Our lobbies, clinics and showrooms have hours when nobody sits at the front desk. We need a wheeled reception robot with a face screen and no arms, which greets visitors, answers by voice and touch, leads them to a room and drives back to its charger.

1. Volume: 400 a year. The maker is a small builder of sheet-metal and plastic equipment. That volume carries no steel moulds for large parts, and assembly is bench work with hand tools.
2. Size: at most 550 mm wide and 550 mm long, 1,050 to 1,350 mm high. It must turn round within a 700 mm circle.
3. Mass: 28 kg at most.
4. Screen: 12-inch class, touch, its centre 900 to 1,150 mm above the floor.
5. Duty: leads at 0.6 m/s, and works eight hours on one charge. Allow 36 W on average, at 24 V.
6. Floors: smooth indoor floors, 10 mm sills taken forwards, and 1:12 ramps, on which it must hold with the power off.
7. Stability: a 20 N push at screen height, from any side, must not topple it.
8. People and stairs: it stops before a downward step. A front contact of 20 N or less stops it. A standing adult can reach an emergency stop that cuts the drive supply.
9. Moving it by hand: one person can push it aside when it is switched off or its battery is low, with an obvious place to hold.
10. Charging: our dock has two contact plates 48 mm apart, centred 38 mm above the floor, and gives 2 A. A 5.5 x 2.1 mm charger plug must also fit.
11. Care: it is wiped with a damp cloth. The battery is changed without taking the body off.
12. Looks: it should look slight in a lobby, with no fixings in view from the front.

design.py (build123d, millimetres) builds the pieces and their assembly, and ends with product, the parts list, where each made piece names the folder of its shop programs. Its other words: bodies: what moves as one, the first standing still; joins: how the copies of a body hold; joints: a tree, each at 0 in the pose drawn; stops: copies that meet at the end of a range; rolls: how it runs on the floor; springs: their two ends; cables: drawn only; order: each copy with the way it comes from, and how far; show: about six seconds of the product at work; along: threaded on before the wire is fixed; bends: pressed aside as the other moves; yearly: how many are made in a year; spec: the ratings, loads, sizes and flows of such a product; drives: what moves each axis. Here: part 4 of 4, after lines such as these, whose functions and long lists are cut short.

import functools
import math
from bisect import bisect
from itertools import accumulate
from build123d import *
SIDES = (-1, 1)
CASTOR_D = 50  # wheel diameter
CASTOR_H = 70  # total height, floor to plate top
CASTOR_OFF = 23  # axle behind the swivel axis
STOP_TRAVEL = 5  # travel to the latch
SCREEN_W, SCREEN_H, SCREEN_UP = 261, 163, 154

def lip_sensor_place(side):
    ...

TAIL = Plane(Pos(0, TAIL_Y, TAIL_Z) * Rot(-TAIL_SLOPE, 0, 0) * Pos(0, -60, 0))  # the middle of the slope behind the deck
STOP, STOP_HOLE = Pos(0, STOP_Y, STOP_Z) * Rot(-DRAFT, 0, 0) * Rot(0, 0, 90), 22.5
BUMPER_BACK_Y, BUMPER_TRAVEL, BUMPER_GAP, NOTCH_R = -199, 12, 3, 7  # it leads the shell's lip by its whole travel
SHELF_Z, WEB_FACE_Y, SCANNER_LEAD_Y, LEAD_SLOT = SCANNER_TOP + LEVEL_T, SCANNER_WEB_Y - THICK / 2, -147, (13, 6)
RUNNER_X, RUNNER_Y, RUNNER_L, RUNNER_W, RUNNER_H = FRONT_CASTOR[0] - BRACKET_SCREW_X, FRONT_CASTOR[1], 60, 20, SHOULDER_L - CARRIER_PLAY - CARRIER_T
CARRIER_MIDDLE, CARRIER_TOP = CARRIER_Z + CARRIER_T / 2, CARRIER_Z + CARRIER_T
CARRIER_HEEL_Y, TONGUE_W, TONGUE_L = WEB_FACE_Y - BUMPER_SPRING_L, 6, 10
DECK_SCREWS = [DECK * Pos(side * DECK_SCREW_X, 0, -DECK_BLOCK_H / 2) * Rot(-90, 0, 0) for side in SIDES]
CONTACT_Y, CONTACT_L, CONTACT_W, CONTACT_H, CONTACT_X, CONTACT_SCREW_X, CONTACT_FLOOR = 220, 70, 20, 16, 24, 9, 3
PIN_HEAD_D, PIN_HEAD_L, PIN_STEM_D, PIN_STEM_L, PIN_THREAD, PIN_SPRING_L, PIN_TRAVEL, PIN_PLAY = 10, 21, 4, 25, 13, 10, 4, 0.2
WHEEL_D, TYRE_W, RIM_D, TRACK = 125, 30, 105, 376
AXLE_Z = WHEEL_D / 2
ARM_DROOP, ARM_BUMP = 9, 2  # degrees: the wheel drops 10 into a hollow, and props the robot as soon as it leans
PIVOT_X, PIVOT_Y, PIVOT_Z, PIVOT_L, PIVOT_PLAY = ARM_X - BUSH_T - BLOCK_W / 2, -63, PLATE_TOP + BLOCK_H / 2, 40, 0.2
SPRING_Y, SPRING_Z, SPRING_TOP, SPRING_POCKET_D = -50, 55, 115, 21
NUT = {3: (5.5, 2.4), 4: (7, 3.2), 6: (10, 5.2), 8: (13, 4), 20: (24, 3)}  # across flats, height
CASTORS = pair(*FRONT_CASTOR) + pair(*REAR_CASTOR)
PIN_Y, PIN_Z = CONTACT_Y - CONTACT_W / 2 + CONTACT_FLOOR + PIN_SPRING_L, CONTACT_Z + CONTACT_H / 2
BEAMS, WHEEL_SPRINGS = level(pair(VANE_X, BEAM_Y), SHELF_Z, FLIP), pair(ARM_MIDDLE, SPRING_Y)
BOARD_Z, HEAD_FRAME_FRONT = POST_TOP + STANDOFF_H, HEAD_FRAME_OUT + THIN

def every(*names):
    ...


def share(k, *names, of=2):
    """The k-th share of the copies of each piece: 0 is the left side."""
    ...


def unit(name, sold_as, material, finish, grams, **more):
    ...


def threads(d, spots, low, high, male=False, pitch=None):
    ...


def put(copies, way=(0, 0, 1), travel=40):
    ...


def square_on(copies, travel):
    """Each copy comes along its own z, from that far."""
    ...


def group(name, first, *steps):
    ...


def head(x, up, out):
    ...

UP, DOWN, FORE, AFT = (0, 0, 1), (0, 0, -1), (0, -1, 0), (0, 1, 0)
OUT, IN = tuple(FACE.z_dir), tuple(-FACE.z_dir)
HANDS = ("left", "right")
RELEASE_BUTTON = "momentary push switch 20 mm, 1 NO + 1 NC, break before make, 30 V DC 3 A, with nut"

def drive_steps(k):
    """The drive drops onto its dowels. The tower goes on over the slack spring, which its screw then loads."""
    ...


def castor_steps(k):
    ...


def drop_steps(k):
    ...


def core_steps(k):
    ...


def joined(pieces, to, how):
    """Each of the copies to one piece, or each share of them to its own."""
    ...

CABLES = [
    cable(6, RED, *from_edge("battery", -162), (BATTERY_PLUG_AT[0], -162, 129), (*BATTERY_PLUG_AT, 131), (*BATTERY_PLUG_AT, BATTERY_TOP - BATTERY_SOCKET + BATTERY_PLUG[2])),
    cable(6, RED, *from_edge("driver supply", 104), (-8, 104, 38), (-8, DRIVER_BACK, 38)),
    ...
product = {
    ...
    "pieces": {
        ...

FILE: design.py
        **unit("Release button", RELEASE_BUTTON, "stainless steel", "stainless steel", 22, threads=threads(20, [(0, 0)], -10, 0, True, 1)),
        **unit("Release nut", RELEASE_BUTTON, "brass", "nickel", 4, threads=threads(20, [(0, 0)], 0, NUT[20][1], False, 1)),
    },
    "bodies": {
        "frame": ["Chassis plate-1"],
        **{f"{hand} arm": [f"{hand.title()} arm-1", *share(k, "Pivot pin", "Gearmotor case", "Motor screw")] for k, hand in enumerate(HANDS)},
        "bumper": every("Bumper carrier", "Bumper", "Bumper screw", "Drop bezel") + every("Short post")[2:] + every("Short post screw")[2:] + every("Skirt sonar")[:-2]
                  + share(0, "Drop bracket", "Drop foot screw", "Drop sensor", "Drop screw"),
        **{f"{hand} wheel": share(k, "Gearmotor shaft", "Wheel key", "Wheel hub", "Tyre", "Wheel washer", "Wheel screw") for k, hand in enumerate(HANDS)},
        **{f"castor {k + 1} swivel": [f"Castor fork-{k + 1}"] for k in range(4)},
        **{f"castor {k + 1} wheel": [f"Castor wheel-{k + 1}"] for k in range(4)},
        **{f"{hand} charge pin": [f"Charge pin-{k + 1}", f"Pin nut-{k + 1}", f"Pin nut-{k + 3}"] for k, hand in enumerate(HANDS)},
        "stop button": ["Stop head-1"],
    },
    "joins": [
        *joined(every("Face tape", "Lip band", "Deck block", "Strut clip", "Deck lap", "Flank lap", "Touch board"), ["Front shell-1"], "glue"),
        *joined(every("Strut clip"), every("Left core", "Right core"), "snap"), *joined(every("Touch foil", "Face trim"), ["Face tape-1"], "glue"), ["Touch foil-1", "Face panel-1", "glue"],
        *joined(every("Lip sonar"), ["Front shell-1"], "press"), *joined(every("Drop bezel", "Skirt sonar")[:-2], ["Bumper-1"], "press"), *joined(every("Skirt sonar", "Dock receiver")[-3:], ["Skirt-1"], "press"),
        *joined(every("Light guide", "LED strip"), ["Skirt-1"], "glue"), *joined(every("Microphone gasket"), ["Microphone array-1"], "glue"), ["Stop plug-1", "Head frame-1", "glue"],
        *joined(every("Speaker gasket"), every("Loudspeaker"), "glue"), ["Camera window-1", "Camera pod-1", "glue"], ["Battery pad-1", "Battery strap-1", "glue"],
        *joined(every("Short post")[2::3], ["Bumper-1"], "glue"),  # the outer two, screwed from below: no head shows under the lip
        *joined(every("Tyre"), every("Wheel hub"), "glue"), *joined(every("Buffer ring"), every("Short post")[:2], "press"), ["Battery plug-1", "Battery-1", "press"],
        *joined(every("Pivot bush"), every("Pivot block"), "press"), *joined(every("Block dowel"), every("Pivot block"), "press"), *joined(every("Levelling washer"), ["Laser scanner-1"], "glue"),
        *joined(every("USB plug", "Video plug", "Display plug"), every("Depth camera", "Touch board", "Display", "Computer", "Display"), "press"),  # gripped by the sockets' springs
        *[join for name in ("Core foot", "Core ear", "Core boss") for join in joined(every(name), every("Left core", "Right core"), "weld")],  # TIG fillets, in a jig
        *joined(every("Wheel screw"), every("Gearmotor shaft"), "glue"),  # medium thread-locker, as on the shoulder, motor, buffer and castor screws
        *joined(every("Castor nut"), every("Castor bracket") + 2 * ["Castor bridge-1"], "press"),
        *joined(every("Core bush"), every("Left core", "Right core"), "press"), *joined(every("Cable tie"), every("Core bush"), "rests"),  # the tie carries the hanging harness
        *joined(every("Tower nut"), every("Tower"), "press"),
        *joined(every("Board standoff", "Converter nut"), ["Board tray-1"], "press"), *joined(every("Head standoff", "Microphone standoff", "Ear nut"), ["Head frame-1"], "press"),
        *joined(every("Scanner nut"), ["Scanner bracket-1"], "press"), *joined(every("Deck insert"), ["Deck block-1"], "press"), ["Tail nut-1", "Tail bracket-1", "press"],
    ],
    "joints": [
        *[{"name": f"{hand} arm", "type": "hinge", "on": "frame", "moves": f"{hand} arm", "at": [side * PIVOT_X, PIVOT_Y, PIVOT_Z], "axis": [1, 0, 0], "range": [-ARM_DROOP, ARM_BUMP]} for side, hand in zip(SIDES, HANDS)],
        {"name": "bumper", "type": "slide", "on": "frame", "moves": "bumper", "at": [0, RUNNER_Y, CARRIER_MIDDLE], "axis": [0, 1, 0], "range": [0, BUMPER_TRAVEL]},
        *[{"name": f"{hand} wheel", "type": "hinge", "on": f"{hand} arm", "moves": f"{hand} wheel", "at": [side * TRACK / 2, 0, AXLE_Z], "axis": [1, 0, 0]} for side, hand in zip(SIDES, HANDS)],
        *[{"name": f"castor {k + 1} swivel", "type": "hinge", "on": "frame", "moves": f"castor {k + 1} swivel", "at": [x, y, CASTOR_H], "axis": [0, 0, 1]} for k, (x, y) in enumerate(CASTORS)],
        *[{"name": f"castor {k + 1} wheel", "type": "hinge", "on": f"castor {k + 1} swivel", "moves": f"castor {k + 1} wheel", "at": [x, y + CASTOR_OFF, CASTOR_D / 2], "axis": [1, 0, 0]} for k, (x, y) in enumerate(CASTORS)],
        *[{"name": f"{hand} charge pin", "type": "slide", "on": "frame", "moves": f"{hand} charge pin", "at": [side * CONTACT_X, PIN_Y, PIN_Z], "axis": [0, -1, 0], "range": [0, PIN_TRAVEL]} for side, hand in zip(SIDES, HANDS)],
        {"name": "stop button", "type": "slide", "on": "frame", "moves": "stop button", "at": list(STOP.position), "axis": list(-Plane(STOP).z_dir), "range": [0, STOP_TRAVEL]},
    ],
    "stops": [stop for k, hand in enumerate(HANDS) for stop in (
        {"joint": f"{hand} arm", "at": -ARM_DROOP, "between": [f"{hand.title()} arm-1", share(k, "Buffer ring")[0]]},
        {"joint": f"{hand} arm", "at": ARM_BUMP, "between": [f"{hand.title()} arm-1", share(k, "Buffer ring")[1]]},
        {"joint": f"{hand} charge pin", "at": 0, "between": [f"Pin nut-{k + 1}", "Contact block-1"]},
        {"joint": f"{hand} charge pin", "at": PIN_TRAVEL, "between": [f"Charge pin-{k + 1}", "Contact block-1"]})] + [
        {"joint": "bumper", "at": 0, "between": ["Bumper carrier-1", "Bumper pin-1"]},
        {"joint": "bumper", "at": BUMPER_TRAVEL, "between": ["Bumper carrier-1", "Castor bracket-1"]}],
    "bends": [[buffer, "Bumper carrier-1"] for buffer in every("Bumper buffer")],
    "springs": [spring for k, (side, hand) in enumerate(zip(SIDES, HANDS)) for spring in (
        {"copy": f"Wheel spring-{k + 1}", "from": [f"{hand} arm", [*WHEEL_SPRINGS[k], SPRING_Z]], "to": ["frame", [*WHEEL_SPRINGS[k], SPRING_TOP]]},
        {"copy": f"Pin spring-{k + 1}", "from": ["frame", [side * CONTACT_X, PIN_Y - PIN_SPRING_L, PIN_Z]], "to": [f"{hand} charge pin", [side * CONTACT_X, PIN_Y, PIN_Z]]})] + [
        {"copy": "Bumper spring-1", "from": ["frame", [0, WEB_FACE_Y, CARRIER_MIDDLE]], "to": ["bumper", [0, CARRIER_HEEL_Y, CARRIER_MIDDLE]]}],
    "drives": [{"joint": f"{hand} wheel", "by": share(k, "Gearmotor case", "Gearmotor shaft"), "rated": 3.6, "peak": 9, "speed": 720, "brake": True} for k, hand in enumerate(HANDS)],
    "rolls": {"along": [0, -1, 0], "wheels": [[f"{hand} wheel", f"Tyre-{k + 1}"] for k, hand in enumerate(HANDS)] + [[f"castor {k + 1} wheel", f"Castor wheel-{k + 1}"] for k in range(4)]},
    "cables": CABLES,
    "order": [
        {"put": ["Chassis plate-1"]},
        *drive_steps(0), *drive_steps(1),
        *[step for k, hand in enumerate(HANDS) for step in (group(f"{hand} castor", share(k, "Castor bracket"), *castor_steps(k)), put([f"@{hand} castor"], UP, 80))],
        group("rear castors", ["Castor bridge-1"], *castor_steps(2), *castor_steps(3), *drop_steps(2), *drop_steps(3)), put(["@rear castors"], UP, 80), put(every("Bracket screw"), UP, 15),
        put(every("Motor driver", "Earth lug")), put(every("Driver screw", "Earth screw"), UP, 15),
        group("shelf", ["Scanner bracket-1"], put(every("Scanner nut") + ["Cable grommet-3"], UP, 10), put(every("Bumper switch"), DOWN, 10), put(every("Switch screw"), DOWN, 15),
              put(every("Bumper buffer", "Web screw"), FORE, 15), put(every("Mount screw"), AFT, 15)),
        put(["@shelf"], UP, 60), put(every("Scanner foot screw"), DOWN, 15), put(every("Bumper runner")), put(every("Bumper spring"), FORE, 15),
        group("carrier", ["Bumper carrier-1"], *drop_steps(0), *drop_steps(1), put(every("Short post")[3:5], UP, 15), put(every("Short post screw")[3:5], DOWN, 15)),
        put(["@carrier"], FORE, 100), put(every("Bumper pin"), UP, 50),
        group("scanner", ["Laser scanner-1"], put(every("Levelling washer"), UP, 10)), put(["@scanner"], DOWN, 60), put(every("Scanner screw"), UP, 15),
        group("contacts", ["Contact block-1"], put(every("Pin spring"), AFT, 25), put(every("Charge pin"), AFT, 45), put(share(0, "Pin nut"), FORE, 20), put(share(1, "Pin nut"), FORE, 20)),
        put(["@contacts"], UP, 60), put(every("Contact screw"), UP, 25),
        put(every("Post")[:8], UP, 80), put(every("Post screw")[:8], DOWN, 15),
        group("strap", ["Battery strap-1"], put(every("Battery pad"), DOWN, 10)), put(["@strap"], UP, 80), put(every("Strap screw"), UP, 15),
        group("board tray", ["Board tray-1"], put(every("Board standoff", "Converter nut"), DOWN, 15)), put(["@board tray"]), put(every("Tray screw"), UP, 15),
        put(every("Chassis board", "Converter"), UP, 20), put(every("Board screw", "Converter screw"), UP, 15),
        put(["Skirt-1"], UP, 120), put(every("Skirt washer"), UP, 15), put(every("Skirt screw"), UP, 15), put(every("Light guide"), UP, 10), put(every("LED strip"), UP, 10),
        group("bumper", ["Bumper-1"], put(every("Short post")[2::3], DOWN, 40)),
        put(["@bumper"], UP, 60), put(every("Bumper screw"), UP, 15), put(every("Short post screw")[2::3], DOWN, 15), *square_on(every("Drop bezel", "Skirt sonar", "Dock receiver"), 20),
        group("tail", ["Tail bracket-1"], put(every("Tail nut"), -TAIL.z_dir, 8)), put(["@tail"], UP, 120), put(every("Tail screw"), UP, 15),
        *core_steps(0), *core_steps(1),
        group("head", ["Head frame-1"], put(every("Ear nut", "Head standoff"), OUT, 15), put(every("Microphone standoff"), IN, 20),
              put(every("Post")[8:] + every("Speaker spacer", "Stop plug"), IN, 10), put(every("Post screw")[8:] + share(0, "Speaker screw"), OUT, 15),
              put(every("Display", "Microphone array"), OUT, 30), put(every("Microphone screw", "Microphone gasket"), OUT, 15), put(every("Display screw"), IN, 15),
              put(every("Computer", "Loudspeaker"), IN, 20), put(every("Head board screw", "Speaker gasket") + share(1, "Speaker screw"), IN, 20),
              *square_on(every("Video plug", "Display plug"), -15)),
        put(["@head"], OUT, 100), put(every("Ear screw"), IN, 15),
        group("pod", ["Camera pod-1"], put(every("Camera window"), OUT, 10)), group("cover", ["Face panel-1"], put(every("Touch foil"), IN, 10)),
        group("deck block", ["Deck block-1"], put(every("Deck insert"), Plane(DECK_SCREWS[0]).z_dir, 10)),
        group("front", ["Front shell-1"], put(every("Lip band"), Plane(lip_sensor_place(0)).z_dir, 20), put(every("Lip sonar"), Plane(lip_sensor_place(0)).z_dir, 25),
              put(["@deck block"], DOWN, 60), put(every("Face spacer"), IN, 10), put(every("Ledge screw"), OUT, 15), put(every("Face tape"), OUT, 25),
              put(every("Visor"), OUT, 20), put(every("Depth camera"), OUT, 20), put(every("Camera screw"), IN, 15), put(["@pod"], OUT, 20), put(every("Pod screw"), IN, 20),
              put(["@cover"], OUT, 25), put(every("Touch board"), IN, 15), put(every("Face trim"), OUT, 25), put(every("Strut clip"), AFT, 70), put(every("Deck lap", "Flank lap"), AFT, 20)),
        put(["@front"], FORE, 320), put(every("Spacer screw"), IN, 15), put(every("Deck screw"), Plane(DECK_SCREWS[0]).z_dir, 15),  # all six from behind: it comes off with its face on
        put(every("USB plug"), IN, 30),  # the face's only two leads, plugged from behind
        group("rear", ["Rear shell-1"],
              put(every("Stop body", "Stop head"), Plane(STOP).z_dir, 20), *square_on(every("Stop nut"), -15), put(every("Stop contacts"), -Plane(STOP).x_dir, 50),
              put(every("Release button"), IN, 25), put(every("Release nut"), OUT, 20),
              put(every("Main switch", "Charge socket"), TAIL.z_dir, 25), put(every("Switch nut", "Socket nut"), -TAIL.z_dir, 20)),
        put(["@rear"], AFT, 300), *square_on(every("Rear washer", "Rear screw"), 15),
        group("battery", ["Battery tray-1"], put(every("Battery"), UP, 25), put(every("Battery plug"), UP, 15)), put(["@battery"], DOWN, 100), put(every("Hatch screw"), DOWN, 15),
    ],
    "show": [
        {"move": {"roll": 450}, "seconds": 2},
        {"light": True, "seconds": 0.5},
        {"move": {f"castor {k + 1} swivel": 180 for k in range(4)}, "seconds": 0.7},
        {"move": {"roll": 0}, "seconds": 1.8},
        {"move": {f"castor {k + 1} swivel": 0 for k in range(4)}, "seconds": 0.7},
        {"move": {"roll": 500}, "seconds": 1.8},
    ],
    "spec": {"size": [478, 490, 1197], "grams": 22000, "volts": 24, "watts": 36, "run_hours": 8,
             "loads": [{"on": "Head frame-1", "newtons": 20, "way": [0, 1, 0], "at": list(head(0, SCREEN_UP, HEAD_FRAME_FRONT))}]},
}
